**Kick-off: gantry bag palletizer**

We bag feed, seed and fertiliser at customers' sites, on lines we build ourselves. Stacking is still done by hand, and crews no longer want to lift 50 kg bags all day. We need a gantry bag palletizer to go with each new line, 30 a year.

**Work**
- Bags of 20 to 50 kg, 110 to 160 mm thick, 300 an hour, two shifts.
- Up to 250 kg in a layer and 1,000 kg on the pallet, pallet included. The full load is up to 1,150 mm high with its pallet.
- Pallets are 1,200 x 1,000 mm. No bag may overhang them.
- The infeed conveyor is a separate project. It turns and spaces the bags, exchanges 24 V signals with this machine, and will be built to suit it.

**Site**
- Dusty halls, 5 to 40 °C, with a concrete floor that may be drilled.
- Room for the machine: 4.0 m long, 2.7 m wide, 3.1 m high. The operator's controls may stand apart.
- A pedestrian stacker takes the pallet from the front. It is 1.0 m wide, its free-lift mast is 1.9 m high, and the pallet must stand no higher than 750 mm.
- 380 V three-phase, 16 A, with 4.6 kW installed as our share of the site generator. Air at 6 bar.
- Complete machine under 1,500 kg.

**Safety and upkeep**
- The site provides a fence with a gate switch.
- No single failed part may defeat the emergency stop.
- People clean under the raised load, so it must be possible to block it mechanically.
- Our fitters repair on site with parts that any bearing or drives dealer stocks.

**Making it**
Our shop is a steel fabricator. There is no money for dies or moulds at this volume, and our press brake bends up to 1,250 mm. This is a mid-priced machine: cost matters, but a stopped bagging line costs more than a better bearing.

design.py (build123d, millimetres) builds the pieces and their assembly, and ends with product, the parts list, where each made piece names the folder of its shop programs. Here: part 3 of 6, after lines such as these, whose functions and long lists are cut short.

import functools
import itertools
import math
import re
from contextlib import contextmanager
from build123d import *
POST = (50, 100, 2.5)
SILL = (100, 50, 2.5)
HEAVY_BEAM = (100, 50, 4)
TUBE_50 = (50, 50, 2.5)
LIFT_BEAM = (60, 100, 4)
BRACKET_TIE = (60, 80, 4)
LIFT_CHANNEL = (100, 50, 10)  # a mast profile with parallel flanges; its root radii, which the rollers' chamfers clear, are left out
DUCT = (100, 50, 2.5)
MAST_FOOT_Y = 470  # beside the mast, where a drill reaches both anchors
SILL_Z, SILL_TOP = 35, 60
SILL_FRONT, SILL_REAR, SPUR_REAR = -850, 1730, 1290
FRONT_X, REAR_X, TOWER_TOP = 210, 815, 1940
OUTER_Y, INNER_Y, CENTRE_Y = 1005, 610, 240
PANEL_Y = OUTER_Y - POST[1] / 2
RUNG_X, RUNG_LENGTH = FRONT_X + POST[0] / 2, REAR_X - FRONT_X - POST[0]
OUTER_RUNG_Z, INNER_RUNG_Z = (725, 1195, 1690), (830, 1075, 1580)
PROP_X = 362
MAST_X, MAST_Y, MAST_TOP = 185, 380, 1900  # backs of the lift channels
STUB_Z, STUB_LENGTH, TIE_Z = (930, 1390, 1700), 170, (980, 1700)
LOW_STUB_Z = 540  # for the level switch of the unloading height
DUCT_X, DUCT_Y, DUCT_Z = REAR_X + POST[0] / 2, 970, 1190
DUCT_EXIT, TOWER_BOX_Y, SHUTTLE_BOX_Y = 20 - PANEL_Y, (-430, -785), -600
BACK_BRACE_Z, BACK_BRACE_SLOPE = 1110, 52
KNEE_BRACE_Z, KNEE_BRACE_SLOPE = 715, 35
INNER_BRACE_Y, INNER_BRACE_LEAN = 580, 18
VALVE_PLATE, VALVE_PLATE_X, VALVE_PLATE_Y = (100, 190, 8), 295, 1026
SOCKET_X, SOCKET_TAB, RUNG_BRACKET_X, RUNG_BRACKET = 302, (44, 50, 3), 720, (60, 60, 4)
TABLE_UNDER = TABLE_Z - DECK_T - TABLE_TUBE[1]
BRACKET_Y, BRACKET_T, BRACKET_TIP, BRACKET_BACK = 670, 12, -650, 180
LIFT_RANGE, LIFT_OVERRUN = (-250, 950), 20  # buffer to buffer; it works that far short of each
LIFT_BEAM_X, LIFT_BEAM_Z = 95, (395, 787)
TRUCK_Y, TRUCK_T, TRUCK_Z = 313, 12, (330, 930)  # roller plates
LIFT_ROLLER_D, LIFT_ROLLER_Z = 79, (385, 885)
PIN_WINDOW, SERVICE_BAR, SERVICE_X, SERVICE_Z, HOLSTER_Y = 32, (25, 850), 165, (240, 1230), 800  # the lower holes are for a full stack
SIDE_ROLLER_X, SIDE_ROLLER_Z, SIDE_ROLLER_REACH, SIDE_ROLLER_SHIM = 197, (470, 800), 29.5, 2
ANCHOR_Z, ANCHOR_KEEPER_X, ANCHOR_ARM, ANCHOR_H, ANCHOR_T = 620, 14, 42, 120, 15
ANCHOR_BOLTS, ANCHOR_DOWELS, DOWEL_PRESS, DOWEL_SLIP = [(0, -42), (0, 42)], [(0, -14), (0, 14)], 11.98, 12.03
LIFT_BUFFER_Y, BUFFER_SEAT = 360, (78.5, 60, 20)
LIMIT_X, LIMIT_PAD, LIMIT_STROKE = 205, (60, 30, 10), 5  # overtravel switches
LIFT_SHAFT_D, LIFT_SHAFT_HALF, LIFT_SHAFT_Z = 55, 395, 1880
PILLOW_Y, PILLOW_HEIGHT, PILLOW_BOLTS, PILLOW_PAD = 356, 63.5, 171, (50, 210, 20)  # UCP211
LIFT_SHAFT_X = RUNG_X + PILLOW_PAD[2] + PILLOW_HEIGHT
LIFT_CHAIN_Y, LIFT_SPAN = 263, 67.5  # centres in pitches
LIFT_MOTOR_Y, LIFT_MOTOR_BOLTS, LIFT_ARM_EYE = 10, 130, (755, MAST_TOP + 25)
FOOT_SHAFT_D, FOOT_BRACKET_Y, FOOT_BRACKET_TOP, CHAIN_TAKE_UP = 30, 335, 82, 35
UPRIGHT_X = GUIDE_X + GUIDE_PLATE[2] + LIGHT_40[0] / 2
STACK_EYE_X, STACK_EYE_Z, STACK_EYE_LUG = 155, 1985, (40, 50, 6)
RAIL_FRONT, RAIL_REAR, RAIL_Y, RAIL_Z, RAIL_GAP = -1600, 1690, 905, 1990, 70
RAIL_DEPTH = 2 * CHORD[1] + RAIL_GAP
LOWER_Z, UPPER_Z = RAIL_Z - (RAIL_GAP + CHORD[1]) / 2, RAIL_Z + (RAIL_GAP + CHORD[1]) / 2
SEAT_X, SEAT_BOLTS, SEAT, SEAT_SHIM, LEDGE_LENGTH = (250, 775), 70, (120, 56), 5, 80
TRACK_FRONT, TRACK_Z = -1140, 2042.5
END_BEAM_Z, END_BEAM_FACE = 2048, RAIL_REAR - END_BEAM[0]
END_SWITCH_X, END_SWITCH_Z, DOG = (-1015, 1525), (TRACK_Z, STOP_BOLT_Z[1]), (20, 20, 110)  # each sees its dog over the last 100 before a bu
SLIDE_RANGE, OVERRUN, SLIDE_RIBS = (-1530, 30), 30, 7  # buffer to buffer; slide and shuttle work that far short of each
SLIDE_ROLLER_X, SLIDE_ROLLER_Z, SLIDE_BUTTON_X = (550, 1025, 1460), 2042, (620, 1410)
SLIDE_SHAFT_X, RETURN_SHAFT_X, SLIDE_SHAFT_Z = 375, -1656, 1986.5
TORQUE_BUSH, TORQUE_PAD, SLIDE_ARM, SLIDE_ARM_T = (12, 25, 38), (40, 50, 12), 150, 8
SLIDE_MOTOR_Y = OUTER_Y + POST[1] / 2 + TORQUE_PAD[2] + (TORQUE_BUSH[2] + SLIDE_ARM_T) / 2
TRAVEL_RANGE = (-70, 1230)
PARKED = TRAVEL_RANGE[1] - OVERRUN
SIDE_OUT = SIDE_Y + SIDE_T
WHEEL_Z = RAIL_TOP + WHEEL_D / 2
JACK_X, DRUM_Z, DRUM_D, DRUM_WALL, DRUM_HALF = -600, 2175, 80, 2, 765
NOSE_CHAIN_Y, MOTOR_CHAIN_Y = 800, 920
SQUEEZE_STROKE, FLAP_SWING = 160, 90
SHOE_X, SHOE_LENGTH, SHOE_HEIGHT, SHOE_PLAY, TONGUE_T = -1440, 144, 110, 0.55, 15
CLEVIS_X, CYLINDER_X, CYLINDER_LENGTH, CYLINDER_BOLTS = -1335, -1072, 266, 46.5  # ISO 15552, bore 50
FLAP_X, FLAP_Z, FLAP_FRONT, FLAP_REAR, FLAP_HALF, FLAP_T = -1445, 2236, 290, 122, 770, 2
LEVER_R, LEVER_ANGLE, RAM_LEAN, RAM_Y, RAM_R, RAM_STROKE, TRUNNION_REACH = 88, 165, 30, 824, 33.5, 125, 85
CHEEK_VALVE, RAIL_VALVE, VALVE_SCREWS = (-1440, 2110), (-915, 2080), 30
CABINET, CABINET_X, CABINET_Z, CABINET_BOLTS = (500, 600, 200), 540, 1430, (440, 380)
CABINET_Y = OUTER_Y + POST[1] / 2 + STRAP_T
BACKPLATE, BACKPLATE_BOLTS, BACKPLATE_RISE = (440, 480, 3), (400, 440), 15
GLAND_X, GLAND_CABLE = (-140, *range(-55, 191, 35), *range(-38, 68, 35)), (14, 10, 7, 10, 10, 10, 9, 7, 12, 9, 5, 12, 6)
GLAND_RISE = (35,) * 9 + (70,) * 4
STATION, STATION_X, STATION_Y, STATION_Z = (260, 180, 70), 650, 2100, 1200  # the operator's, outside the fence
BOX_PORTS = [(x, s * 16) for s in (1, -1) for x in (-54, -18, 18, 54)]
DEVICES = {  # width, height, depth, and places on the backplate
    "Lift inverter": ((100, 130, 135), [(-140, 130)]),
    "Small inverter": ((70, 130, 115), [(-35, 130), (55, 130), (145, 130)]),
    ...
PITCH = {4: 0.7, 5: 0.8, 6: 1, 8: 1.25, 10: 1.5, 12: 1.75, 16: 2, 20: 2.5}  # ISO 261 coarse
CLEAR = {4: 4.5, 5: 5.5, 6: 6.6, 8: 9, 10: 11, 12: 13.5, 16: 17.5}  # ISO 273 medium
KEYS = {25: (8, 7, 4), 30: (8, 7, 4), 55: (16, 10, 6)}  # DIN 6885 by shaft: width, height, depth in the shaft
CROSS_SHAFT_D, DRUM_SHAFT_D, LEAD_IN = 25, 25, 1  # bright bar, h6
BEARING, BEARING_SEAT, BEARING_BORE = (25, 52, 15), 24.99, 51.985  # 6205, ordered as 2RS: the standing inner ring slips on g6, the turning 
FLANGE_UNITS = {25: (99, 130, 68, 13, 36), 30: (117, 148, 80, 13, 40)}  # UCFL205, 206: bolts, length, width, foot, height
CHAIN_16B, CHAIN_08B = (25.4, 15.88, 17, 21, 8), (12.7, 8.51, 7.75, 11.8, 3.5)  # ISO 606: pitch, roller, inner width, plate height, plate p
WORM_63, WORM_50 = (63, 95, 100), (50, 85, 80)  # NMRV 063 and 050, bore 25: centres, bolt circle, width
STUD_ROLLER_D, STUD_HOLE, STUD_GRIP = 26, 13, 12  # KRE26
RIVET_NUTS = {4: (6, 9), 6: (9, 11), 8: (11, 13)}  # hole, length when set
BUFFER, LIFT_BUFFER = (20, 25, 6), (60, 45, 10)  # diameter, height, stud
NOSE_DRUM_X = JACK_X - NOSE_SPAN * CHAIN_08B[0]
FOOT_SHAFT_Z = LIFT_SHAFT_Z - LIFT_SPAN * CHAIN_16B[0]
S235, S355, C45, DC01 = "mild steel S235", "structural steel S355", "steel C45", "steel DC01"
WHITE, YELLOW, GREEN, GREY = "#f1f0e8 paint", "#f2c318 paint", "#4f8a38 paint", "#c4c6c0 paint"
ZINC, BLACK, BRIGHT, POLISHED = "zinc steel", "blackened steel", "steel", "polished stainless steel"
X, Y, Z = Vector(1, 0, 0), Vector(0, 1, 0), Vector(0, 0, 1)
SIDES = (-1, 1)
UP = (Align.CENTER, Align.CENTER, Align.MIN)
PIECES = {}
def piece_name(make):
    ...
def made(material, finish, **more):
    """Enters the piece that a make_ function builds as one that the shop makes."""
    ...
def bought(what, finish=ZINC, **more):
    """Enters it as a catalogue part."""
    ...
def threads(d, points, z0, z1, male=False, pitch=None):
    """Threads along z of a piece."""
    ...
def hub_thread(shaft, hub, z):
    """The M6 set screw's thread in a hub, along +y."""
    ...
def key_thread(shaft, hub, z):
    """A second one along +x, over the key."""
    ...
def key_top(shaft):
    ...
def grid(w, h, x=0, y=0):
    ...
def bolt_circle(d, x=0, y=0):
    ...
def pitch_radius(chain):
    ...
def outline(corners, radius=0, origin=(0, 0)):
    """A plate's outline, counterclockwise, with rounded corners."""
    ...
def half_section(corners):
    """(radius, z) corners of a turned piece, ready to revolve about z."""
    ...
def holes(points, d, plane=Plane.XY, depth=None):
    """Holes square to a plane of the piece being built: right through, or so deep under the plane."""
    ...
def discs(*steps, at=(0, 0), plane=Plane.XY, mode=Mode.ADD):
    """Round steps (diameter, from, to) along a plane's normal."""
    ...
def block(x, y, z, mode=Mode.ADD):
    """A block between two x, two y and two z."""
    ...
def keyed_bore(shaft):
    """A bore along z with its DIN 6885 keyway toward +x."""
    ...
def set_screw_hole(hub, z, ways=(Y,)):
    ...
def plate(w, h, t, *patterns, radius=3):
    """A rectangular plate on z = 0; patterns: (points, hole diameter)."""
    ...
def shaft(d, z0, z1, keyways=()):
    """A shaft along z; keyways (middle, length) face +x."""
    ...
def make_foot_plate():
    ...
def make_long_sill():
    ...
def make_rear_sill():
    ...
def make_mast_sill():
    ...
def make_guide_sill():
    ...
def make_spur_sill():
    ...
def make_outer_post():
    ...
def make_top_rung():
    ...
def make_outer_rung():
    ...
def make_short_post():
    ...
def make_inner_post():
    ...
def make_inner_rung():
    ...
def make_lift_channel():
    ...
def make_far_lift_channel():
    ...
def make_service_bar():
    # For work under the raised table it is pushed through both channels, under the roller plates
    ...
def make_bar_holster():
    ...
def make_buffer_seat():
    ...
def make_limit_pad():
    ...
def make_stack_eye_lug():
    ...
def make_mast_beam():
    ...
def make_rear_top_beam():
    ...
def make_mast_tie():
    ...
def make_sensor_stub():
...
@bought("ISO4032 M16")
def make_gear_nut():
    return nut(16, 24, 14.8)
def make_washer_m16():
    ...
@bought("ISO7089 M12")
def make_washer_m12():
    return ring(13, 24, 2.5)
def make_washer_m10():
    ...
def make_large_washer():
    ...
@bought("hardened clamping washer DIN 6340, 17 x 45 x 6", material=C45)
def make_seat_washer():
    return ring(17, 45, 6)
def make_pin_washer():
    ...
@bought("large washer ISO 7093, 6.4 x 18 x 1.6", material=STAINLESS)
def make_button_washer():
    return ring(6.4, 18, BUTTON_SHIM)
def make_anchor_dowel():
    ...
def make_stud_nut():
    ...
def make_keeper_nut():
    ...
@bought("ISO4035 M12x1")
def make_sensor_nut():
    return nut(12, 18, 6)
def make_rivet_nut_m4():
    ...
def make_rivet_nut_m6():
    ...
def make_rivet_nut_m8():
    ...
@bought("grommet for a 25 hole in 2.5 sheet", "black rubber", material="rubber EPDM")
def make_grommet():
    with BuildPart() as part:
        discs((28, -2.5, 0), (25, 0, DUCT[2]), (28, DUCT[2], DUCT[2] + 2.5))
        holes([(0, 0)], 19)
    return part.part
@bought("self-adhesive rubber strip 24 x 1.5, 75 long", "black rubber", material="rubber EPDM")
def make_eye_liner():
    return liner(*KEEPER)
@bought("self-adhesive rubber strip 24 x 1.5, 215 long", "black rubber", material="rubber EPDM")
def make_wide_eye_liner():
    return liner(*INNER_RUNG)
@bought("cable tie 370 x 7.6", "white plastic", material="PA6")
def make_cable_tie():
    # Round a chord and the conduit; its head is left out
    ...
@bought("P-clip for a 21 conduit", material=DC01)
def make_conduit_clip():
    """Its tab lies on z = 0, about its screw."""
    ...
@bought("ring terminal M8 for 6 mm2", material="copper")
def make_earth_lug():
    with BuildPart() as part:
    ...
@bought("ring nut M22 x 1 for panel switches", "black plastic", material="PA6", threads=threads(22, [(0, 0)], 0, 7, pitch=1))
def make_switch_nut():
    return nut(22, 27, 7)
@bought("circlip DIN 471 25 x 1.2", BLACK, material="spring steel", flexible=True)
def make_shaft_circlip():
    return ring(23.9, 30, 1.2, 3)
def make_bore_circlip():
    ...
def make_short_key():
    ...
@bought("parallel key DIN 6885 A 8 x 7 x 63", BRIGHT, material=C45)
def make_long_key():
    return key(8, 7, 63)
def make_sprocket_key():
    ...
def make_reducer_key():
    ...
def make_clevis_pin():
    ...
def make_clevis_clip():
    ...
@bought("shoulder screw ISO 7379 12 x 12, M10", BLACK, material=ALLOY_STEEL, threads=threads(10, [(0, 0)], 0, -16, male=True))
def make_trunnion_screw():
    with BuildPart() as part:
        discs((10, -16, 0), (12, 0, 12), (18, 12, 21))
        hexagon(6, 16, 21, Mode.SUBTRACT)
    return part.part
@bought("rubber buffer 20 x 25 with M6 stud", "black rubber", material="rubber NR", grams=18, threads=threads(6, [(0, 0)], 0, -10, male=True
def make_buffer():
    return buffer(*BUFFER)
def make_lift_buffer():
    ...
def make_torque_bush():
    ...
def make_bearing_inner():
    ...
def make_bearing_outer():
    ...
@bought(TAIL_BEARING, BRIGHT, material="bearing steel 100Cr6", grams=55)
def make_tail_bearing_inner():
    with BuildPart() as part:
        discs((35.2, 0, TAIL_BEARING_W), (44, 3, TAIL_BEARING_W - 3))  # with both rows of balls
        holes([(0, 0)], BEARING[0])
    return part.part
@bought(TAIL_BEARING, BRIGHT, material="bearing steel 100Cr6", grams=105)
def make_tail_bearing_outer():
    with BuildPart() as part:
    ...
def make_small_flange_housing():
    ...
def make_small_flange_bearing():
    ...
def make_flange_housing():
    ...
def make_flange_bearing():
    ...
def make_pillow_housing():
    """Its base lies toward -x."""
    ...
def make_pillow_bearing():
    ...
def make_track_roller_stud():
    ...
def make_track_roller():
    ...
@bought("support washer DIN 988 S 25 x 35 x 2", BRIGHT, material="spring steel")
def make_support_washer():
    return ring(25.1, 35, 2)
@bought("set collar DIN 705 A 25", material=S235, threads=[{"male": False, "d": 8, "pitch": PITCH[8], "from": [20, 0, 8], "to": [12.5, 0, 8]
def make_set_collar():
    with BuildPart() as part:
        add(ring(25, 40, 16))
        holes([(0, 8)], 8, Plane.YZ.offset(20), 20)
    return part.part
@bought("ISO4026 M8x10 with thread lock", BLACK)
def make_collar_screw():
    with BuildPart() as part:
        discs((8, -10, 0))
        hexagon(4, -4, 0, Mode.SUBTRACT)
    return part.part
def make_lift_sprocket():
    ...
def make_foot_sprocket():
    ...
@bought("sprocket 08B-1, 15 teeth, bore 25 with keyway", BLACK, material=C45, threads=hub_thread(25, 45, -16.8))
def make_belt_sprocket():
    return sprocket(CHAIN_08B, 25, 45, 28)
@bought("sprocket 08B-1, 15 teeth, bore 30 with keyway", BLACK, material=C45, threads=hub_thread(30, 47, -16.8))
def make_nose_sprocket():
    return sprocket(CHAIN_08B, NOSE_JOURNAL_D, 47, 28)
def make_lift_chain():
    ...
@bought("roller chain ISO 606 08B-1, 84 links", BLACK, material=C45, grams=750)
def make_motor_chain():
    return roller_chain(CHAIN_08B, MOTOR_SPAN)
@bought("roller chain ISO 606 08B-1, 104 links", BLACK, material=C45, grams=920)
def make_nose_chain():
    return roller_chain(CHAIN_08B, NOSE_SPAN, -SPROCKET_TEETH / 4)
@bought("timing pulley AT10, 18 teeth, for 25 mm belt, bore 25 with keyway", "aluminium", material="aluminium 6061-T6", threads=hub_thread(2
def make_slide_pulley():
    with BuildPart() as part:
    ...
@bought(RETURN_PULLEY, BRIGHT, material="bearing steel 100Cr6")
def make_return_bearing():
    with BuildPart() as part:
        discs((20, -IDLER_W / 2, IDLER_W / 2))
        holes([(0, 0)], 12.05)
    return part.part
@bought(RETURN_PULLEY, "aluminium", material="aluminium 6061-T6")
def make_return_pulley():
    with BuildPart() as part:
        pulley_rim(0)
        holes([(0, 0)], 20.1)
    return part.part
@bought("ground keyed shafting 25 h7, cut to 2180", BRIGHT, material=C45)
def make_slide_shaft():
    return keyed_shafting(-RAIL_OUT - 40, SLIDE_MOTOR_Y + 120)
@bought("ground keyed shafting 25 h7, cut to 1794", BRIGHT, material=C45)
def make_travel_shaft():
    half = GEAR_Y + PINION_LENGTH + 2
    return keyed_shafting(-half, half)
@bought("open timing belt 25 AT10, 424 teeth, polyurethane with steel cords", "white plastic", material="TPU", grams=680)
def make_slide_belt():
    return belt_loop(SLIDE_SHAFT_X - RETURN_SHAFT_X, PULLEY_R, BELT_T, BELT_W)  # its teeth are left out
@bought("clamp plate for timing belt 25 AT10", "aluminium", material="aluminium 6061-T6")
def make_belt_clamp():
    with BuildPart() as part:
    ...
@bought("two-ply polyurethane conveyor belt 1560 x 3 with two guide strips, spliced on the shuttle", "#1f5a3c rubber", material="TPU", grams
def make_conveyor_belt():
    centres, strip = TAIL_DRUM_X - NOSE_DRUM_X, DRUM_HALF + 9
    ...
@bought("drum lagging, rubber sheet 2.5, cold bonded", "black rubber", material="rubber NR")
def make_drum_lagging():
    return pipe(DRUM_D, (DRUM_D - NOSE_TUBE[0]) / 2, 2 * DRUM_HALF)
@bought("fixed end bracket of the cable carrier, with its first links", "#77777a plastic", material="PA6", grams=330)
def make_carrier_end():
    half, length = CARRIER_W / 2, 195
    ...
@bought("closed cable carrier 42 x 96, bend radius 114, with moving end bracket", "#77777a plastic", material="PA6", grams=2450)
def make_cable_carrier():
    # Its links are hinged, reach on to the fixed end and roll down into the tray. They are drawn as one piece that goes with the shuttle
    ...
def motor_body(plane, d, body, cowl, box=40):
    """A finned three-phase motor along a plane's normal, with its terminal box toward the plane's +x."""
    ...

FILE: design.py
def worm_gearmotor(size, d, body, cowl, hand=1, box=40):
    """Output along z, mounting face at z = 0, motor toward hand x +x above the output."""
    centres, bolts, width = size
    reach, middle = centres + 9, -22 - width / 2
    with BuildPart() as part:
        with BuildSketch(Plane.XY.offset(-22)), Locations((0, 15)):
            RectangleRounded(2 * reach, 2 * reach + 30, 18)
        extrude(amount=-width)
        discs((bolts + 18, -22, 0))
        neck = Plane((hand * reach, centres, middle), Y, X * hand)
        discs((width - 14, -15, 23), plane=neck)
        motor_body(neck.offset(23), d, body, cowl, box)
        holes([(0, 0)], 45.1)
        holes(bolt_circle(bolts), 8, depth=18)
    return part.part


def hollow_output(bore, outside, length, screws=(Y,)):
    with BuildPart() as part:
        discs((outside, -length - 13, -1))
        keyed_bore(bore)
        set_screw_hole(outside, -length - 7, screws)
    return part.part


LIFT_DRIVE = "helical-bevel gear motor 380 V 2.2 kW, 90:1, 820 N m, brake 32 N m, encoder, hollow shaft 55"
SLIDE_DRIVE = "worm gear motor size 50, 380 V 0.75 kW, 10:1, 42 N m, brake 7.5 N m, encoder, hollow shaft 25"
TRAVEL_DRIVE = "worm gear motor size 63, 380 V 0.75 kW, 7.5:1, 32.5 N m, brake 7.5 N m, encoder, hollow shaft 25"
BELT_DRIVE = "worm gear motor size 63, 380 V 0.75 kW, 12:1, 45 N m, encoder, shaft 25"


@bought(BELT_DRIVE, GREY, material="aluminium A380", grams=15500, threads=threads(8, bolt_circle(WORM_63[1]), 0, -18))
def make_belt_gearmotor():
    return worm_gearmotor(WORM_63, 172, 190, 130, box=20)


@bought(BELT_DRIVE, BRIGHT, material=C45, grams=1800)
def make_belt_gearmotor_output():
    with BuildPart() as part:
        add(shaft(25, -1, 88, [(MOTOR_CHAIN_Y - SIDE_OUT + 8 - 10, 25)]))
        discs((45, -122, -1))
    return part.part


@bought(TRAVEL_DRIVE, GREY, material="aluminium A380", grams=17500, threads=threads(8, bolt_circle(WORM_63[1]), 0, -18))
def make_travel_gearmotor():
    return worm_gearmotor(WORM_63, 156, 140, 100, -1)


@bought(TRAVEL_DRIVE, BRIGHT, material=C45, threads=hub_thread(25, 45, -129) + key_thread(25, 45, -129))
def make_travel_gearmotor_output():
    return hollow_output(CROSS_SHAFT_D, 45, 122, (X, Y))


@bought(SLIDE_DRIVE, GREY, material="aluminium A380", grams=14800, threads=threads(8, bolt_circle(WORM_50[1]), 0, -18))
def make_slide_gearmotor():
    return worm_gearmotor(WORM_50, 156, 140, 100)


@bought(SLIDE_DRIVE, BRIGHT, material=C45, threads=hub_thread(25, 45, -109) + key_thread(25, 45, -109))
def make_slide_gearmotor_output():
    return hollow_output(CROSS_SHAFT_D, 45, 102, (X, Y))


@bought(LIFT_DRIVE, GREY, material="cast iron", grams=58000, threads=threads(12, bolt_circle(LIFT_MOTOR_BOLTS), 0, -22))
def make_lift_gearmotor():
    # Output along z, mounting face at z = 0, motor hanging toward -y
    with BuildPart() as part:
        extrude(Plane.XY.offset(-10) * outline([(-78, -100), (-40, -190), (130, -190), (130, 30), (70, 75), (-78, 75)], 25), -160)
        discs((149, -180, 0))
        motor_body(Plane((45, -190, -90), X, -Y), 196, 210, 190)
        holes([(0, 0)], 75.1)
        holes(bolt_circle(LIFT_MOTOR_BOLTS), 12, depth=22)
    return part.part


@bought(LIFT_DRIVE, BRIGHT, material=C45, threads=hub_thread(55, 75, -187))
def make_lift_gearmotor_output():
    return hollow_output(LIFT_SHAFT_D, 75, 180)


LIFT_KEYWAYS, REDUCER_KEYWAY = [(s * (LIFT_CHAIN_Y - 22), 56) for s in SIDES], (LIFT_MOTOR_Y + 90, 125)
FOOT_KEYWAYS = [(s * (LIFT_CHAIN_Y - 12), 25) for s in SIDES]


@made(C45, BRIGHT)
def make_lift_shaft():
    return shaft(LIFT_SHAFT_D, -LIFT_SHAFT_HALF, LIFT_SHAFT_HALF, [*LIFT_KEYWAYS, REDUCER_KEYWAY])


@made(C45, BRIGHT)
def make_foot_shaft():
    return shaft(FOOT_SHAFT_D, 3 - FOOT_BRACKET_Y, FOOT_BRACKET_Y - 3, FOOT_KEYWAYS)


# ======================================================================== Bought: air
SQUEEZE_CYLINDER = "air cylinder ISO 15552, bore 50, stroke 160, 6 bar, cushioned, with port throttles, reed switches and rod clevis"
FLAP_CYLINDER = "round air cylinder, bore 63, stroke 125, 6 bar, cushioned, with reed switches and rod clevis"


def piston_rod(d, bore, piston, slot):
    """Along z from the clevis pin, which lies along y."""
    with BuildPart() as part:
        with BuildSketch(Plane.XZ), Locations((0, slot / 2 + 1)):
            RectangleRounded(32, slot + 38, 8)
        extrude(amount=16, both=True)
        block((-16, 16), (-8, 8), (-20, slot), Mode.SUBTRACT)
        holes([(0, 0)], 16, Plane.XZ)
        discs((d, slot + 10, piston), (bore - 0.1, piston, piston + 25))
    return part.part


@bought(SQUEEZE_CYLINDER, "aluminium", material="aluminium 6063-T6", grams=1500,
        threads=[t for z0, z1 in ((0, 16), (CYLINDER_LENGTH, CYLINDER_LENGTH - 16)) for t in threads(8, grid(CYLINDER_BOLTS, CYLINDER_BOLTS), z0, z1)])
def make_squeeze_cylinder():
    corners = grid(CYLINDER_BOLTS, CYLINDER_BOLTS)
    with BuildPart() as part:
        with BuildSketch(Plane.XY, Plane.XY.offset(CYLINDER_LENGTH - 30)):
            RectangleRounded(64, 64, 7)
        extrude(amount=30)
        discs((40, -26, 0), (55, 30, CYLINDER_LENGTH - 30))
        for corner in corners:
            discs((7, 30, CYLINDER_LENGTH - 30), at=corner)  # tie rods
        discs((20.1, -26, 40), (50, 40, 65 + SQUEEZE_STROKE), mode=Mode.SUBTRACT)
        holes(corners, 8, Plane.XY.offset(CYLINDER_LENGTH), 16)
        holes(corners, 8, Plane.XY.offset(16), 16)
    return part.part


@bought(SQUEEZE_CYLINDER, "chrome", material=C45, grams=950)
def make_squeeze_rod():
    return piston_rod(20, 50, CYLINDER_X - CLEVIS_X + 40, 32)


@bought(FLAP_CYLINDER, "aluminium", material="aluminium 6063-T6", grams=1150,
        threads=[{"male": False, "d": 10, "pitch": 1.5, "from": [0, s * 39.5, 0], "to": [0, s * 20.5, 0]} for s in SIDES])
def make_flap_cylinder():
    """Along z from its trunnions."""
    with BuildPart() as part:
        revolve(half_section([(0, -15), (22, -15), (22, 15), (RAM_R, 15), (RAM_R, 176), (RAM_R - 4, 180), (0, 180)]), Axis.Z)
        discs((26, -39.5, 39.5), plane=Plane.XZ)
        discs((16.1, -15, 20), (63, 20, 45 + RAM_STROKE), mode=Mode.SUBTRACT)
        for s in SIDES:
            holes([(0, 0)], 10, Plane((0, s * 39.5, 0), X, Y * s), 19)
    return part.part


@bought(FLAP_CYLINDER, "chrome", material=C45, grams=800)
def make_flap_rod():
    return piston_rod(16, 63, TRUNNION_REACH + 20 + RAM_STROKE, 48)


def valve():
    with BuildPart() as part:
        block((-38, 38), (-18, 18), (0, 22))
        block((38, 70), (-14, 14), (1, 21))  # coil
        block((44, 66), (14, 42), (2, 20))  # plug
        for x in (-26, 0, 26):
            discs((12, 18, 32), at=(x, 11), plane=Plane.XZ)  # push-in fittings
        holes([(s * VALVE_SCREWS / 2, 0) for s in SIDES], CLEAR[4])
    return part.part


@bought("solenoid valve 5/2, G1/4, 24 V 3 W, with exhaust throttles", "aluminium", material="aluminium A380", grams=220)
def make_solenoid_valve():
    return valve()


@bought("solenoid dump valve 3/2, G1/4, 24 V 3 W", "aluminium", material="aluminium A380", grams=220)
def make_dump_valve():
    return valve()


@bought("air service unit G1/4: shut-off valve, filter-regulator, gauge", "aluminium", material="aluminium A380", grams=520)
def make_air_unit():
    with BuildPart() as part:
        block((-24, 24), (-60, 8), (0, 3))
        block((-40, 40), (-80, -45), (3, 48))
        discs((28, 14, 45), (36, 80, 112), at=(0, 26), plane=Plane.XZ)  # knob, bowl
        discs((40, 48, 66), at=(0, -62))  # gauge
        holes([(s * VALVE_SCREWS / 2, 0) for s in SIDES], CLEAR[4])
    return part.part


@bought("miniature pressure regulator G1/8 with locking knob, set to 4 bar", "aluminium", material="aluminium A380", grams=90)
def make_squeeze_regulator():
    with BuildPart() as part:
        add(plate(42, 30, 22, ([(s * VALVE_SCREWS / 2, 0) for s in SIDES], CLEAR[4])))
        discs((18, 22, 55))
    return part.part


# ======================================================================== Bought: electrics
SENSOR_LENGTH, SENSOR_GAP, SENSOR_THREAD = 75, 5, threads(12, [(0, 0)], 0, 65, male=True, pitch=1)


def sensor():
    """Along z from its face."""
    with BuildPart() as part:
        discs((12, 0, 65), (10, 65, SENSOR_LENGTH))
    return part.part


@bought("inductive proximity sensor M12 x 1, 24 V PNP, 10 mm range on all metals, with M12 plug", "chrome", material="brass C360", grams=35, threads=SENSOR_THREAD)
def make_proximity_sensor():
    return sensor()


@bought("diffuse photoelectric sensor M12 x 1, 24 V PNP, with M12 plug", "chrome", material="brass C360", grams=35, threads=SENSOR_THREAD)
def make_bag_sensor():
    return sensor()


@bought("sensor distribution box, eight M12 ports, 24 V", "#33363a plastic", material="PA6", grams=190)
def make_sensor_box():
    with BuildPart() as part:
        add(plate(150, 56, 22, ([(s * VALVE_SCREWS / 2, 0) for s in SIDES], CLEAR[4])))
        holes(BOX_PORTS, 11, Plane.XY.offset(22), 8)  # A-coded sockets, IEC 61076-2-101
    return part.part


@bought("panel socket, 22 mm, four poles 24 V, with cap, for the infeed conveyor's signals", "black plastic", material="PA6", grams=45,
        threads=threads(22, [(0, 0)], 0, -18, male=True, pitch=1))
def make_infeed_socket():
    with BuildPart() as part:
        discs((22, -18, 0), (36, 0, 28))
        fillet(part.edges().sort_by(Axis.Z)[-1], 6)
    return part.part


LIMIT_SWITCH = "safety limit switch with sprung roller plunger, two positive-opening NC contacts 24 V"
PLUNGER_AXIS = Plane((0, 0, 11), Y, -X)


@bought(LIMIT_SWITCH, "#33363a plastic", material="PA6", grams=80)
def make_limit_switch():
    with BuildPart() as part:
        add(plate(*LIMIT_PAD[:2], 22, ([(s * VALVE_SCREWS / 2, 0) for s in SIDES], CLEAR[4])))
        discs((16, 30, 45), plane=PLUNGER_AXIS)
        discs((8.1, 40, 45), (10.1, 37 - LIMIT_STROKE, 40), plane=PLUNGER_AXIS, mode=Mode.SUBTRACT)
    return part.part


@bought(LIMIT_SWITCH, BRIGHT, material="bearing steel 100Cr6", grams=12)
def make_limit_plunger():
    with BuildPart() as part:
        discs((10, 37, 40), (8, 40, 56), plane=PLUNGER_AXIS)
        discs((12, 8, 14), at=(-58, 0))
    return part.part


LID_SCREWS = grid(CABINET[0] - 20, CABINET[1] - 20)
VENT_BOLTS, SWITCH_THREAD = 136, threads(22, [(0, 0)], 0, -45, male=True, pitch=1)
EARTH_STUD, LID_STUD = (200, 100), (180, -250)


def side_wall(side, y, z):
    """Switches and vents sit in the side walls, so that the lid comes off by itself."""
    return Plane((side * CABINET[0] / 2, y, z), Z * -side, X * side)


VENTS = [side_wall(1, -170, 110), side_wall(-1, 190, 110)]  # fan, outlet
SWITCHES = [side_wall(-1, -130, 130), side_wall(1, 40, 165)]  # main, stop
VENT_THREADS = [{"male": False, "d": 4, "pitch": PITCH[4], "from": list(wall.from_local_coords((*p, 0))), "to": list(wall.from_local_coords((*p, -9)))}
                for wall in VENTS for p in grid(VENT_BOLTS, VENT_BOLTS)]


@bought("steel enclosure 500 x 600 x 200, IP55, with cut-outs, cable glands and earth stud", GREY, material=DC01, grams=7500,
        threads=threads(6, grid(*BACKPLATE_BOLTS), BACKPLATE_RISE, 2) + threads(6, LID_SCREWS, CABINET[2], CABINET[2] - 15) + VENT_THREADS)
def make_cabinet():
    w, h, deep = CABINET
    with BuildPart() as part:
        Box(w, h, deep, align=UP)
        block((1.5 - w / 2, w / 2 - 1.5), (1.5 - h / 2, h / 2 - 1.5), (1.5, deep), Mode.SUBTRACT)
        for x, y in LID_SCREWS:
            block((x - 9, x + 9), (y - 9, y + 9), (deep - 15, deep))
        for point in grid(*BACKPLATE_BOLTS):
            discs((14, 1, BACKPLATE_RISE), at=point)
        for x, rise, cable in zip(GLAND_X, GLAND_RISE, GLAND_CABLE):
            discs((28, h / 2, h / 2 + 22), at=(x, rise), plane=Plane.XZ)
            holes([(x, rise)], cable + 0.2, Plane.XZ.offset(h / 2 + 22), 25)
        discs((6, h / 2 - 14, h / 2 + 12), at=EARTH_STUD, plane=Plane.XZ)
        for wall in VENTS:
            for point in grid(VENT_BOLTS, VENT_BOLTS):
                discs((8, -9, 0), at=point, plane=wall)
            holes(grid(VENT_BOLTS, VENT_BOLTS), 4, wall, 9)
            holes([(0, 0)], 116, wall, 2)
        for wall in SWITCHES:
            holes([(0, 0)], 22.3, wall, 2)
        holes(grid(*CABINET_BOLTS), 10, Plane.XY.offset(2), 2)
        holes(grid(*BACKPLATE_BOLTS), 6, Plane.XY.offset(BACKPLATE_RISE), 13)
        holes(LID_SCREWS, 6, Plane.XY.offset(deep), 15)
    return part.part


@bought("screwed steel lid 500 x 600 with gasket and earth stud", GREY, material=DC01, grams=3500)
def make_cabinet_lid():
    with BuildPart() as part:
        add(plate(*CABINET[:2], 1.5, (LID_SCREWS, 7)))  # its gasket, like those of the switches and vents, is left out
        discs((6, -12, 0), at=LID_STUD)
    return part.part


STATION_BUTTONS, STATION_GLAND, GATE_SOCKET, SCREEN_X = [(90, 35), (90, -35)], (0, 20), (-60, 20), -30  # stop, start


@bought("operator box 260 x 180 x 70, IP65, with 24 V touch panel, cable gland and M12 socket for the gate switch", GREY, material=DC01, grams=1700,
        threads=threads(6, STATION_SCREWS, 0, 15))
def make_operator_box():
    w, h, deep = STATION
    with BuildPart() as part:
        Box(w, h, deep, align=UP)
        block((1.5 - w / 2, w / 2 - 1.5), (1.5 - h / 2, h / 2 - 1.5), (0, deep - 1.5), Mode.SUBTRACT)
        for x, y in STATION_SCREWS:
            block((x - 9, x + 9), (y - 9, y + 9), (0, 15))
        holes(STATION_SCREWS, 6, Plane.XY.offset(15), 15)
        block((SCREEN_X - 80, SCREEN_X + 80), (-55, 55), (deep - 30, deep + 4))
        block((SCREEN_X - 70, SCREEN_X + 70), (-45, 45), (deep + 3, deep + 4), Mode.SUBTRACT)
        discs((28, h / 2, h / 2 + 22), at=STATION_GLAND, plane=Plane.XZ)
        holes([STATION_GLAND], GLAND_CABLE[11] + 0.2, Plane.XZ.offset(h / 2 + 22), 25)
        discs((18, h / 2 - 10, h / 2 + 12), at=GATE_SOCKET, plane=Plane.XZ)
        holes([GATE_SOCKET], 11, Plane.XZ.offset(h / 2 + 12), 8)
        holes(STATION_BUTTONS, 22.3)
    return part.part


def vent(deep):
    """A louvred filter frame on a round duct."""
    with BuildPart() as part:
        add(plate(150, 150, 3, (grid(VENT_BOLTS, VENT_BOLTS), CLEAR[4]), radius=6))
        Box(124, 124, 12, align=UP)
        discs((114, -deep, 0))
        discs((110, -deep, 9), mode=Mode.SUBTRACT)
        for y in range(-48, 49, 12):
            block((-52, 52), (y - 4, y + 4), (9, 12), Mode.SUBTRACT)
    return part.part


@bought("filter fan 24 V 12 W, 105 m3/h, IP54", "#d8d8d4 plastic", material="ABS V0", grams=450)
def make_filter_fan():
    with BuildPart() as part:
        add(vent(38))
        discs((48, -38, -8))  # motor; its blades are left out
        block((-56, 56), (-4, 4), (-38, -34))
    return part.part


@bought("outlet filter 150 x 150, IP54", "#d8d8d4 plastic", material="ABS V0", grams=150)
def make_outlet_filter():
    return vent(10)


@bought("emergency stop button, 22 mm, two NC contacts 24 V", "#c0281e plastic", material="PA6", grams=70, threads=SWITCH_THREAD)
def make_stop_button():
    with BuildPart() as part:
        discs((22, -45, 0), (30, 0, 16), (40, 16, 30))
        fillet(part.edges().sort_by(Axis.Z)[-1], 6)
    return part.part


@bought("start and reset button, 22 mm, one NO contact 24 V", "#2e8b45 plastic", material="PA6", grams=45, threads=SWITCH_THREAD)
def make_start_button():
    with BuildPart() as part:
        discs((22, -45, 0), (30, 0, 10), (22, 10, 13))
    return part.part


@bought("lockable main switch, 22 mm, three poles 380 V 25 A", "#c0281e plastic", material="PA6", grams=160, threads=SWITCH_THREAD)
def make_main_switch():
    with BuildPart() as part:
        discs((22, -55, 0), (60, 0, 10))
        block((-7, 7), (-28, 28), (10, 32))
    return part.part


def device(name):
    """A panel device on two screw lugs, with a terminal ledge above and below."""
    w, h, deep = DEVICES[name][0]
    with BuildPart() as part:
        Box(w, h, 0.7 * deep, align=UP)
        Box(w, 0.6 * h, deep, align=UP)
        Box(16, h + 28, 3, align=UP)
        holes([(0, s * (h / 2 + 7)) for s in SIDES], CLEAR[4])
    return part.part


@bought("frequency inverter 380 V 2.2 kW 5.5 A, with safe torque off, braking resistor, brake relay and encoder input", "#33363a plastic", material="PC-ABS V0", grams=1700)
def make_lift_inverter():
    return device("Lift inverter")


@bought("frequency inverter 380 V 0.75 kW 2.5 A, with safe torque off, braking resistor, brake relay and encoder input", "#33363a plastic", material="PC-ABS V0", grams=900)
def make_small_inverter():
    return device("Small inverter")


@bought("PLC 24 V, 24 inputs, 16 outputs", "#55585c plastic", material="PC-ABS V0", grams=550)
def make_controller():
    return device("Controller")


@bought("power supply 380 V to 24 V 5 A 120 W", "aluminium", material="aluminium 5052-H32", grams=600)
def make_power_supply():
    return device("Power supply")


@bought("two-channel safety relay 24 V, monitored reset, three safety contacts and one signal contact", "#e8c21a plastic", material="PA6 V0", grams=180)
def make_safety_relay():
    return device("Safety relay")


@bought("fuse holder with fuse 4 A, for the 24 V rail", "#d8d8d4 plastic", material="PA6 V0", grams=70)
def make_control_fuse():
    return device("Control fuse")


@bought("contactor 380 V 18 A, coil 24 V, with mirror contact", "#d8d8d4 plastic", material="PA6 V0", grams=380)
def make_contactor():
    return device("Contactor")


@bought("circuit breaker, three poles 380 V C16", "#d8d8d4 plastic", material="PA6 V0", grams=340)
def make_breaker():
    return device("Breaker")


@bought("terminal strip, two tiers, 108 ways with earth terminals", "#9a9c9e plastic", material="PA6 V0", grams=650)
def make_terminal_strip():
    return device("Terminal strip")

# ======================================================================== Places, bodies and the order of assembly
PLACES, BODIES, ORDER = {name: [] for name in PIECES}, {"frame": []}, []
JOINS, WELDMENTS, JOINTS, COUPLES = [], [], [], []
BENCH, MOVING = [ORDER], ["frame"]
OUT, IN, AXIAL, BACK = "away from the middle", "toward the middle", "along its own +z", "along its own -z"


def at(x, y, z, axis=Z, across=X):
    """The place of a piece whose own z lies along axis, and its x along across."""
    return Plane((x, y, z), across, axis).location


def pair(x, y, z, across=X, way=1):
    """One on each side, with its own z pointing outward (way -1: inward)."""
    return [at(x, s * y, z, Y * (s * way), across) for s in SIDES]


def upright(x, y, z, t, across=X):
    """A side plate on each side, from y to y + t."""
    return [at(x, -y, z, -Y, across), at(x, y + t, z, -Y, across)]


def on(places, points, z):
    """Screws at those points of pieces, bearing at that height."""
    return [place * Pos(*point, z) for place in places for point in points]


def direction(way, place):
    if not isinstance(way, str):
        return way
    side = Y * math.copysign(1, place.position.Y)
    return {OUT: side, IN: -side, AXIAL: Plane(place).z_dir, BACK: -Plane(place).z_dir}[way]


def enter(make, place, body=None):
    PLACES[piece_name(make)].append(place)
    copy = f"{piece_name(make)}-{len(PLACES[piece_name(make)])}"
    BODIES.setdefault(body or MOVING[-1], []).append(copy)
    return copy


def step(copies, way, travel):
    BENCH[-1].append({"put": copies, "from": [round(v, 6) + 0.0 for v in way], "travel": travel})


def fit(make, places, way=AXIAL, travel=60):
    """Copies of a piece on the current body, each coming from that way."""
    copies = [enter(make, place) for place in places]
    ways = [tuple(round(v, 6) + 0.0 for v in direction(way, place)) for place in places]
    for each in dict.fromkeys(ways):
        step([copy for copy, its in zip(copies, ways) if its == each], each, travel)
    return copies


def thread_in(make, places, *moves):
    """Copies that need several moves; these lead from their places outward."""
    BENCH[-1].append({"put": [enter(make, place) for place in places], "path": [list(move) for move in moves]})


def fit_unit(fixed, moving, place, body, way=AXIAL, travel=60, moving_place=None):
    """Both parts of a bought unit; the moving one belongs to that body."""
    copies = [enter(fixed, place), enter(moving, moving_place or place, body)]
    step(copies, direction(way, place), travel)
    return copies


def wind(make, place, how="wound"):
    """A chain, belt, strip or tie that is closed where it lies."""
    copy = enter(make, place)
    BENCH[-1].append({"put": [copy], "in_place": how})
    return copy


@contextmanager
def body(name):
    MOVING.append(name)
    yield
    MOVING.pop()


@contextmanager
def group(name, *moves, welded=False):
    """What is built aside and then put in; moves lead from its place outward."""
    BENCH.append([])
    yield
    steps = BENCH.pop()
    BENCH[-1].extend([{"group": name, "steps": steps}, {"put": ["@" + name], "path": [list(move) for move in moves]}])
    if welded:
        WELDMENTS.append([copy for each in steps for copy in each["put"]])


def hinge(name, on_body, place, axis=Y, **more):
    JOINTS.append({"name": name, "type": "hinge", "on": on_body, "moves": name, "at": list(place), "axis": list(axis), **more})


def slide(name, on_body, moves, place, axis, travel, **more):
    JOINTS.append({"name": name, "type": "slide", "on": on_body, "moves": moves, "at": list(place), "axis": list(axis), "range": list(travel), **more})


def set_screw(place, shaft_d, z, on_body=None, aside=None):
    with body(on_body or MOVING[-1]):
        seat = [place * at(0, shaft_d / 2 + 8, z, Y)]
        if aside:
            thread_in(make_set_screw, seat, Plane(place).y_dir * 20, aside)
        else:
            fit(make_set_screw, seat, travel=12)


def keys(make, axle, shaft_d, middles):
    """Keys in the keyways of the shaft at that place."""
    return fit(make, [axle * Pos(shaft_d / 2 - KEYS[shaft_d][2], 0, z) for z in middles], Plane(axle).x_dir, 15)


def clamped_key(make, hub, key_z, screw_z, travel, aside=None):
    """A key that slides along keyed shafting into a hub; one set screw bears on it and one on the shaft."""
    axes = Plane(hub)
    thread_in(make, [hub * Pos(CROSS_SHAFT_D / 2 - KEYS[CROSS_SHAFT_D][2], 0, key_z)], axes.z_dir * travel, axes.x_dir * 8)
    fit(make_set_screw, [hub * at(key_top(CROSS_SHAFT_D) + 8, 0, screw_z, X, Y)], travel=12)
    set_screw(hub, CROSS_SHAFT_D, screw_z, aside=aside)


def jack_screws(lugs, gap):
    """With lock nuts; their tips stand that far under the lugs."""
    for place in lugs:
        fit(make_take_up_nut, [place * Pos(0, 0, 10)], travel=15)
        fit(make_bolt_m10x70, [place * Pos(0, 0, 70 - gap)], travel=40)


def flange_unit(d, place, turning, way=AXIAL, travel=60):
    parts = (make_flange_housing, make_flange_bearing) if d == 30 else (make_small_flange_housing, make_small_flange_bearing)
    bolts, _, _, foot, _ = FLANGE_UNITS[d]
    fit_unit(*parts, place, turning, way, travel)
    for make, z in ((make_large_washer, foot), (make_bolt_m10x30, foot + 4)):
        fit(make, on([place], [(s * bolts / 2, 0) for s in SIDES], z), travel=34)


def flange_units(d, places, turning):
    for place in places:
        flange_unit(d, place, turning)
        set_screw(place, d, FLANGE_UNITS[d][4] - 5, turning)


def track_rollers(name, places, plate_t=STUD_GRIP):
    for place in places:
        turning = f"{name} {sum(other.startswith(name) for other in BODIES) + 1}"
        hinge(turning, MOVING[-1], (place * Pos(0, 0, 7)).position, Plane(place).z_dir)
        fit_unit(make_track_roller_stud, make_track_roller, place, turning, travel=26)
    if plate_t < STUD_GRIP:
        fit(make_washer_m10, [place * at(0, 0, -plate_t, -Z) for place in places], travel=15)
    fit(make_stud_nut, [place * at(0, 0, -STUD_GRIP, -Z) for place in places], travel=14)


def rivet_nuts(d, host, places):
    """Flush in a thin wall of that copy."""
    make = {4: make_rivet_nut_m4, 6: make_rivet_nut_m6, 8: make_rivet_nut_m8}[d]
    JOINS.extend([copy, host, "crimp"] for copy in fit(make, on(places, [(0, 0)], -RIVET_NUTS[d][1]), travel=18))


def ball_bearings(hub, place, turning, count=1, parts=(make_bearing_inner, make_bearing_outer), width=BEARING[2]):
    """Bearings pressed into a hub from that place on, and the ring that keeps them."""
    rings = [fit_unit(*parts, place * Pos(0, 0, k * width), turning) for k in range(count)]
    JOINS.extend([outer, hub, "press"] for _, outer in rings)
    with body(turning):
        JOINS.append([*fit(make_bore_circlip, [place * Pos(0, 0, count * width)]), hub, "snap"])


def running_wheel(name, make, seat):
    """A wheel on two 6205 bearings."""
    hinge(name, MOVING[-1], (seat * Pos(0, 0, BEARING[2])).position)
    with body(name):
        wheel, = fit(make, [seat * Pos(0, 0, -3)])
    ball_bearings(wheel, seat, name, 2)


def keyed_wheels(make, places, shaft_d, screw_z, travel):
    copies = fit(make, places, travel=travel)
    for place in places:
        set_screw(place, shaft_d, screw_z)
    return copies


def clevis_pin(place):
    pin, = fit(make_clevis_pin, [place * Pos(0, 0, 16)], travel=40)
    JOINS.append([*fit(make_clevis_clip, [place * Pos(0, 0, -17.6)], -Plane(place).x_dir, 25), pin, "snap"])


def screw_on(make, place, thin_host=None):
    points = [(s * VALVE_SCREWS / 2, 0) for s in SIDES]
    if thin_host:
        rivet_nuts(4, thin_host, on([place], points, 0))
    fit(make, [place])
    fit(make_cap_screw_m4x30, on([place], points, 22))


def dogs(travel, y, z):
    """Two that meet the front buffers, and one for the rear end switch."""
    front = [at(TRACK_FRONT + BUFFER[1] - travel[0], s * (y + DOG[0] / 2), z, X, Y) for s in SIDES]
    return front + [at(END_BEAM_FACE - BUFFER[1] - travel[1], y + DOG[0] / 2, z, -X, Y)]


HAND = {-1: "near", 1: "far"}

slide("lift", "frame", "table", (MAST_X, 0, ANCHOR_Z), Z, LIFT_RANGE)
slide("slide", "frame", "slide plate", (SLIDE_ROLLER_X[1], 0, SLIDE_ROLLER_Z), X, SLIDE_RANGE)
slide("travel", "frame", "shuttle", (JACK_X, 0, WHEEL_Z), X, TRAVEL_RANGE)
# The head works with the shuttle parked at the rear; it would clear it much sooner
slide("squeeze", "frame", "head", (SHOE_X, 0, RAIL_Z), X, (0, SQUEEZE_STROKE), after={"travel": PARKED})
hinge("flap", "head", (FLAP_X, 0, FLAP_Z), -Y, range=[0, FLAP_SWING])
hinge("belt drum", "shuttle", (NOSE_DRUM_X, 0, DRUM_Z), -Y)

# ---- 1. The tower, MIG welded
with group("tower", Z * 100, welded=True):
    fit(make_foot_plate, [at(x, s * OUTER_Y, 0) for x in (SILL_FRONT + 60, FRONT_X + 80, REAR_X - 105, SILL_REAR - 60) for s in SIDES]
        + [at(x, s * y, 0, Z, Y) for x, y in ((MAST_X, MAST_FOOT_Y), (REAR_X, INNER_Y - 110)) for s in SIDES] + [at(SPUR_REAR - 60, s * INNER_BRACE_Y, 0) for s in SIDES])
    fit(make_long_sill, [at(SILL_FRONT, s * OUTER_Y, SILL_Z, X, Y) for s in SIDES], Z)
    fit(make_mast_sill, [at(MAST_X, PANEL_Y, SILL_Z, -Y)], Z)
    fit(make_rear_sill, [at(REAR_X, PANEL_Y, SILL_Z, -Y)], Z)
    fit(make_guide_sill, [at(UPRIGHT_X, 0, SILL_Z, -Y)], Z)
    fit(make_spur_sill, [at(REAR_X + SILL[0] / 2, s * INNER_BRACE_Y, SILL_Z, X, Y) for s in SIDES], Z)
    for s, make in zip(SIDES, (make_lift_channel, make_far_lift_channel)):
        fit(make, [at(MAST_X, s * MAST_Y, SILL_TOP, Z, X * -s)])
    fit(make_inner_post, [at(x, s * y, SILL_TOP) for x, y in ((FRONT_X, INNER_Y), (REAR_X, INNER_Y), (REAR_X, CENTRE_Y)) for s in SIDES])
    fit(make_mast_tie, [place for z in TIE_Z for place in pair(FRONT_X, MAST_Y, z)], X)
    fit(make_inner_rung, [at(RUNG_X, s * (INNER_Y + 20), z, X, Y) for z in INNER_RUNG_Z for s in SIDES], OUT)
    fit(make_mast_beam, [at(MAST_X, 0, MAST_TOP + 25, -Y)], Z)
    fit(make_rear_top_beam, [at(REAR_X, INNER_Y + POST[1] / 2, MAST_TOP + 25, -Y)], Z)
    fit(make_outer_rung, [at(RUNG_X, s * INNER_Y, MAST_TOP + 25, X, Z) for s in SIDES], Z)
    fit(make_sensor_stub, [place for z in STUB_Z for place in pair(FRONT_X, INNER_Y + POST[1] / 2, z)] + pair(FRONT_X, INNER_Y + POST[1] / 2, LOW_STUB_Z)[:1])
    fit(make_outer_post, [at(x, s * OUTER_Y, SILL_TOP, Z, across) for x, across in ((FRONT_X, X), (REAR_X, -X)) for s in SIDES])
    fit(make_outer_rung, [at(RUNG_X, s * OUTER_Y, z, X, Z) for z in OUTER_RUNG_Z for s in SIDES], OUT, 120)
    fit(make_short_post, [at(PROP_X, s * OUTER_Y, OUTER_RUNG_Z[-1] + POST[0] / 2) for s in SIDES])
    fit(make_top_rung, [at(FRONT_X, s * OUTER_Y, TOWER_TOP - POST[0] / 2, X, Z) for s in SIDES], Z)
    fit(make_cable_duct, [at(DUCT_X, 0, DUCT_Z, Y, Z)], X)
    fit(make_back_brace, [Pos(DUCT_X, s * OUTER_Y, BACK_BRACE_Z) * Rot(0, BACK_BRACE_SLOPE, 0) * at(0, 0, 0, X, Z) for s in SIDES], X)
    fit(make_knee_brace, [Pos(FRONT_X - POST[0] / 2, s * (OUTER_Y - 20), KNEE_BRACE_Z) * Rot(0, -KNEE_BRACE_SLOPE, 0) * at(0, 0, 0, -X, Z) for s in SIDES], -X)
    fit(make_inner_brace, [Pos(DUCT_X + DUCT[1] / 2, s * INNER_BRACE_Y, DUCT_Z - DUCT[0] / 2) * Rot(0, -INNER_BRACE_LEAN, 0) * at(0, 0, 0, -Z) for s in SIDES], X)
    fit(make_brace_gusset, upright(DUCT_X, INNER_Y - POST[1] / 2 - 5, DUCT_Z - DUCT[0] / 2, 5), IN)
    fit(make_rail_seat, [place for x in SEAT_X for place in pair(x, PANEL_Y, LOWER_Z, way=-1)])
    fit(make_rail_ledge, [place for x in (FRONT_X, REAR_X) for place in pair(x, PANEL_Y, RAIL_Z - (RAIL_DEPTH + TUBE_50[1]) / 2, way=-1)])
    fit(make_pillow_pad, [at(RUNG_X, s * PILLOW_Y, LIFT_SHAFT_Z, X, Y) for s in SIDES])
    fit(make_foot_bracket, upright(LIFT_SHAFT_X, FOOT_BRACKET_Y, FOOT_SHAFT_Z, 10), X)
    CHAIN_JACKS = [at(LIFT_SHAFT_X, s * (FOOT_BRACKET_Y - 7), FOOT_SHAFT_Z + FOOT_BRACKET_TOP) for s in SIDES]
    fit(make_jack_lug, CHAIN_JACKS)
    LIFT_STOPS = [at(MAST_X - (LIFT_CHANNEL[0] + BUFFER_SEAT[0]) / 2, s * LIFT_BUFFER_Y, z + end + way * (LIFT_BEAM[1] / 2 + LIFT_BUFFER[1]), Z * -way)
                  for z, end, way in zip(LIFT_BEAM_Z, LIFT_RANGE, SIDES) for s in SIDES]
    fit(make_buffer_seat, on(LIFT_STOPS, [(0, 0)], -BUFFER_SEAT[2]))
    LIMITS = {f"{where} limit plunger": at(LIMIT_X, MAST_Y + LIMIT_PAD[2], LIFT_BEAM_Z[1] + end, Y) for where, end in zip(("lower", "upper"), LIFT_RANGE)}
    fit(make_limit_pad, on(LIMITS.values(), [(0, 0)], -LIMIT_PAD[2]))
    fit(make_stack_eye_lug, [at(STACK_EYE_X, 0, MAST_TOP + HEAVY_BEAM[1] + STACK_EYE_LUG[1] / 2, X, Y)], Z)
    fit(make_bar_holster, [at(REAR_X, HOLSTER_Y, SILL_TOP)])
    LIFT_BUSH = at(LIFT_ARM_EYE[0], LIFT_MOTOR_Y / 2, LIFT_ARM_EYE[1], -Y)
    fit(make_torque_lug, [Pos(0, LIFT_MOTOR_Y / 2) * place for place in pair(TORQUE_LUG_X, TORQUE_BUSH[2] / 2, LIFT_ARM_EYE[1])], -X)
    SLIDE_BUSH = at(PROP_X, SLIDE_MOTOR_Y - SLIDE_ARM_T / 2, SLIDE_SHAFT_Z - SLIDE_ARM, Y)
    fit(make_torque_pad, [SLIDE_BUSH * Pos(0, 0, -TORQUE_BUSH[2] / 2 - TORQUE_PAD[2])])
    SOCKET = at(SOCKET_X, -VALVE_PLATE_Y, OUTER_RUNG_Z[1] - (POST[0] + SOCKET_TAB[1]) / 2, -Y)
    fit(make_socket_tab, [SOCKET * Pos(0, 0, -SOCKET_TAB[2])])
    fit(make_rung_bracket, [at(RUNG_BRACKET_X, -OUTER_Y, OUTER_RUNG_Z[2] + (POST[0] + RUNG_BRACKET[1]) / 2, -Y)])
    VALVE_BOARD = at(VALVE_PLATE_X, -VALVE_PLATE_Y, OUTER_RUNG_Z[-1] - (POST[0] + VALVE_PLATE[1]) / 2, -Y)
    fit(make_valve_plate, [VALVE_BOARD])
    SECOND_DUMP = at(450, -OUTER_Y - POST[1] / 2 - LIMIT_PAD[2], OUTER_RUNG_Z[-1], -Y)  # on a pad like the limit switches'
    fit(make_limit_pad, [SECOND_DUMP * Pos(0, 0, -LIMIT_PAD[2])])
    fit(make_cabinet_strap, [at((FRONT_X + REAR_X) / 2, CABINET_Y, CABINET_Z + s * CABINET_BOLTS[1] / 2, -Y) for s in SIDES], OUT)
    LIFT_LEAD_X = 480
    fit(make_wide_cable_eye, [at(REAR_X + 5, OUTER_Y + 90, z) for z in (1400, 1850)] + [at(LIFT_LEAD_X, INNER_Y + 60, INNER_RUNG_Z[1] - 10, Z, Y)], OUT)
    fit(make_wide_cable_eye, [at(LIFT_LEAD_X, INNER_Y + 10, INNER_RUNG_Z[2] + 60, Y, Z), at(RUNG_X + 42, DUCT_EXIT, OUTER_RUNG_Z[2] - 10, Z, Y), at(550, DUCT_EXIT, DUCT_Z, X, Y)], IN)
fit(make_lift_buffer, LIFT_STOPS)
JOINS.append([*fit(make_service_bar, PLACES["Bar holster"], travel=170), "Rear sill-1", "rests"])

# ---- 2. The lift carriage and its rollers
with body("table"):
    with group("lift carriage", X * -1200, welded=True):
        fit(make_lift_beam, [at(LIFT_BEAM_X, BRACKET_Y, z, -Y) for z in LIFT_BEAM_Z])
        fit(make_roller_plate, upright(MAST_X, TRUCK_Y, TRUCK_Z[0], TRUCK_T), OUT, 400)
        fit(make_table_bracket, upright(0, BRACKET_Y, TABLE_UNDER, BRACKET_T), OUT)
        fit(make_bracket_tie, [at(BRACKET_TIP + 40, BRACKET_Y, TABLE_UNDER - BRACKET_TIE[1] / 2, -Y)], Z, 100)
        CHAIN_X = LIFT_SHAFT_X - pitch_radius(CHAIN_16B)
        SPACERS = fit(make_anchor_spacer, pair(CHAIN_X - ANCHOR_ARM, TRUCK_Y, ANCHOR_Z, way=-1))
        fit(make_limit_cam, [at(LIFT_BEAM_X + LIFT_BEAM[0] / 2, MAST_Y + LIMIT_PAD[2] + 16, LIFT_BEAM_Z[1], -Y)], X)
    for s, (level, way) in itertools.product(SIDES, enumerate(SIDES)):
        where = f"{HAND[s]} {('lower', 'upper')[level]}"
        arm = at(SIDE_ROLLER_X, s * (TRUCK_Y + TRUCK_T + SIDE_ROLLER_SHIM), SIDE_ROLLER_Z[level], Y * s)
        with group(f"{where} side roller", Z * (way * 180), Y * (s * -120)):
            fit(make_side_roller_arm, [arm])
            track_rollers("lift side roller", [arm * at(STUD_GRIP / 2, 0, SIDE_ROLLER_REACH, X, Z)])
        fit(make_side_roller_shim, [arm * Pos(0, 0, -SIDE_ROLLER_SHIM)], X)
        thread_in(make_cap_screw_m6x25, [arm * at(0, d, -TRUCK_T - SIDE_ROLLER_SHIM, -Z) for d in (-8, 8)], Y * (s * -200), X * 900)
        axle = at(MAST_X - way * 0.5, s * (TRUCK_Y + TRUCK_T), LIFT_ROLLER_Z[level], Y * s)
        with group(f"{where} lift roller", Z * (way * 120), Y * (s * -120)):
            running_wheel(f"{where} lift roller", make_lift_roller, axle * Pos(0, 0, ROLLER_COLLAR))
            fit(make_roller_spacer, [axle], BACK)
        fit(make_roller_pin, [axle * at(0, 0, ROLLER_COLLAR + 2 * BEARING[2], -Z)], BACK, 110)
        for make, z in ((make_pin_washer, TRUCK_T), (make_pin_nut, TRUCK_T + 6)):
            thread_in(make, [axle * at(0, 0, -z, -Z)], Y * (s * -200), X * 900)
for name, place in LIMITS.items():
    slide(name, "frame", name, (place * PLUNGER_AXIS.location * Pos(0, 0, 40)).position, X, (0, LIMIT_STROKE))
    fit_unit(make_limit_switch, make_limit_plunger, place, name)
    fit(make_cap_screw_m4x30, on([place], [(s * VALVE_SCREWS / 2, 0) for s in SIDES], 22))

# ---- 3. The lift drive
axle, bearings = at(LIFT_SHAFT_X, 0, FOOT_SHAFT_Z, Y, -Z), pair(LIFT_SHAFT_X, FOOT_BRACKET_Y, FOOT_SHAFT_Z, Z, -1)
hinge("foot shaft", "frame", axle.position)
with group("foot shaft", X * 200, Z * 2000):
    with body("foot shaft"):
        fit(make_foot_shaft, [axle])
        keys(make_short_key, axle, FOOT_SHAFT_D, [middle for middle, _ in FOOT_KEYWAYS])
        FOOT_SPROCKETS = keyed_wheels(make_foot_sprocket, pair(LIFT_SHAFT_X, LIFT_CHAIN_Y, FOOT_SHAFT_Z, -Z), FOOT_SHAFT_D, -24, 120)
    for place in bearings:
        fit_unit(make_flange_housing, make_flange_bearing, place, "foot shaft", BACK)
        set_screw(place, FOOT_SHAFT_D, 35, "foot shaft")
span, _, _, foot, _ = FLANGE_UNITS[FOOT_SHAFT_D]
for make, z, way, travel in ((make_washer_m10, -10, -Z, 15), (make_bolt_m10x40, -12, -Z, 45), (make_large_washer, foot, Z, 18), (make_take_up_nut, foot + 4, Z, 15)):
    fit(make, [place * at(s * span / 2, 0, z, way) for place in bearings for s in SIDES], travel=travel)
jack_screws(CHAIN_JACKS, FOOT_BRACKET_TOP - FLANGE_UNITS[FOOT_SHAFT_D][1] / 2)

axle, pillows = at(LIFT_SHAFT_X, 0, LIFT_SHAFT_Z, Y, Z), pair(LIFT_SHAFT_X, PILLOW_Y, LIFT_SHAFT_Z)
LIFT_MOTOR = at(LIFT_SHAFT_X, LIFT_MOTOR_Y, LIFT_SHAFT_Z, -Y)
hinge("lift shaft", "frame", axle.position)
with group("lift shaft", X * 200, Z * 2000):
    with body("lift shaft"):
        fit(make_lift_shaft, [axle])
        keys(make_reducer_key, axle, LIFT_SHAFT_D, REDUCER_KEYWAY[:1])
    fit_unit(make_lift_gearmotor, make_lift_gearmotor_output, LIFT_MOTOR, "lift shaft", Y, 420, LIFT_MOTOR * Rot(0, 0, 90))
    with body("lift shaft"):
        set_screw(LIFT_MOTOR * Rot(0, 0, 90), LIFT_SHAFT_D, -187)
        keys(make_sprocket_key, axle, LIFT_SHAFT_D, [middle for middle, _ in LIFT_KEYWAYS])
        LIFT_SPROCKETS = keyed_wheels(make_lift_sprocket, pair(LIFT_SHAFT_X, LIFT_CHAIN_Y, LIFT_SHAFT_Z, Z), LIFT_SHAFT_D, -36, 220)
    for place in pillows:
        fit_unit(make_pillow_housing, make_pillow_bearing, place, "lift shaft", travel=90)
        set_screw(place, LIFT_SHAFT_D, 28, "lift shaft")
for make, height in ((make_washer_m16, 23), (make_bolt_m16x45, 26)):
    fit(make, [place * at(height - PILLOW_HEIGHT, s * PILLOW_BOLTS / 2, 0, X, Y) for place in pillows for s in SIDES])
with group("lift torque arm", Z * 200):
    arm, = fit(make_torque_plate, [LIFT_MOTOR])
    JOINS.append([*fit(make_torque_bush, [LIFT_BUSH]), arm, "press"])
fit(make_bolt_m12x30, on([LIFT_MOTOR], bolt_circle(LIFT_MOTOR_BOLTS), LIFT_MOTOR_Y))
for make, way in ((make_bolt_m12x70, 1), (make_nut_m12, -1)):
    fit(make, [LIFT_BUSH * at(0, 0, way * (TORQUE_BUSH[2] / 2 + TORQUE_LUG[2]), Z * way)], travel=75)
for s in SIDES:
    wind(make_lift_chain, at(LIFT_SHAFT_X, s * LIFT_CHAIN_Y, LIFT_SHAFT_Z, Y, -Z))
with body("table"):
    ANCHOR_SEATS = pair(CHAIN_X - ANCHOR_ARM, LIFT_CHAIN_Y - ANCHOR_T / 2, ANCHOR_Z, way=-1)
    fit(make_chain_anchor, upright(CHAIN_X, LIFT_CHAIN_Y - ANCHOR_T / 2, ANCHOR_Z, ANCHOR_T), -X, 120)
    for spacer, seat in zip(SPACERS, ANCHOR_SEATS):
        JOINS.extend([dowel, spacer, "press"] for dowel in fit(make_anchor_dowel, on([seat], ANCHOR_DOWELS, -40)))
    fit(make_bolt_m16x45, on(ANCHOR_SEATS, ANCHOR_BOLTS, 0))
    for make, roller, way in ((make_cap_screw_m6x70, ANCHOR_ROLLERS[-1], 1), (make_keeper_nut, ANCHOR_ROLLERS[0], -1)):
        thread_in(make, [at(CHAIN_X + ANCHOR_KEEPER_X, s * LIFT_CHAIN_Y, ANCHOR_Z + roller - way * ANCHOR_GAP / 2, Z * way, Y) for s in SIDES], Z * (way * 75), X * 50, Y * 130, X * 280, Z * 1600)
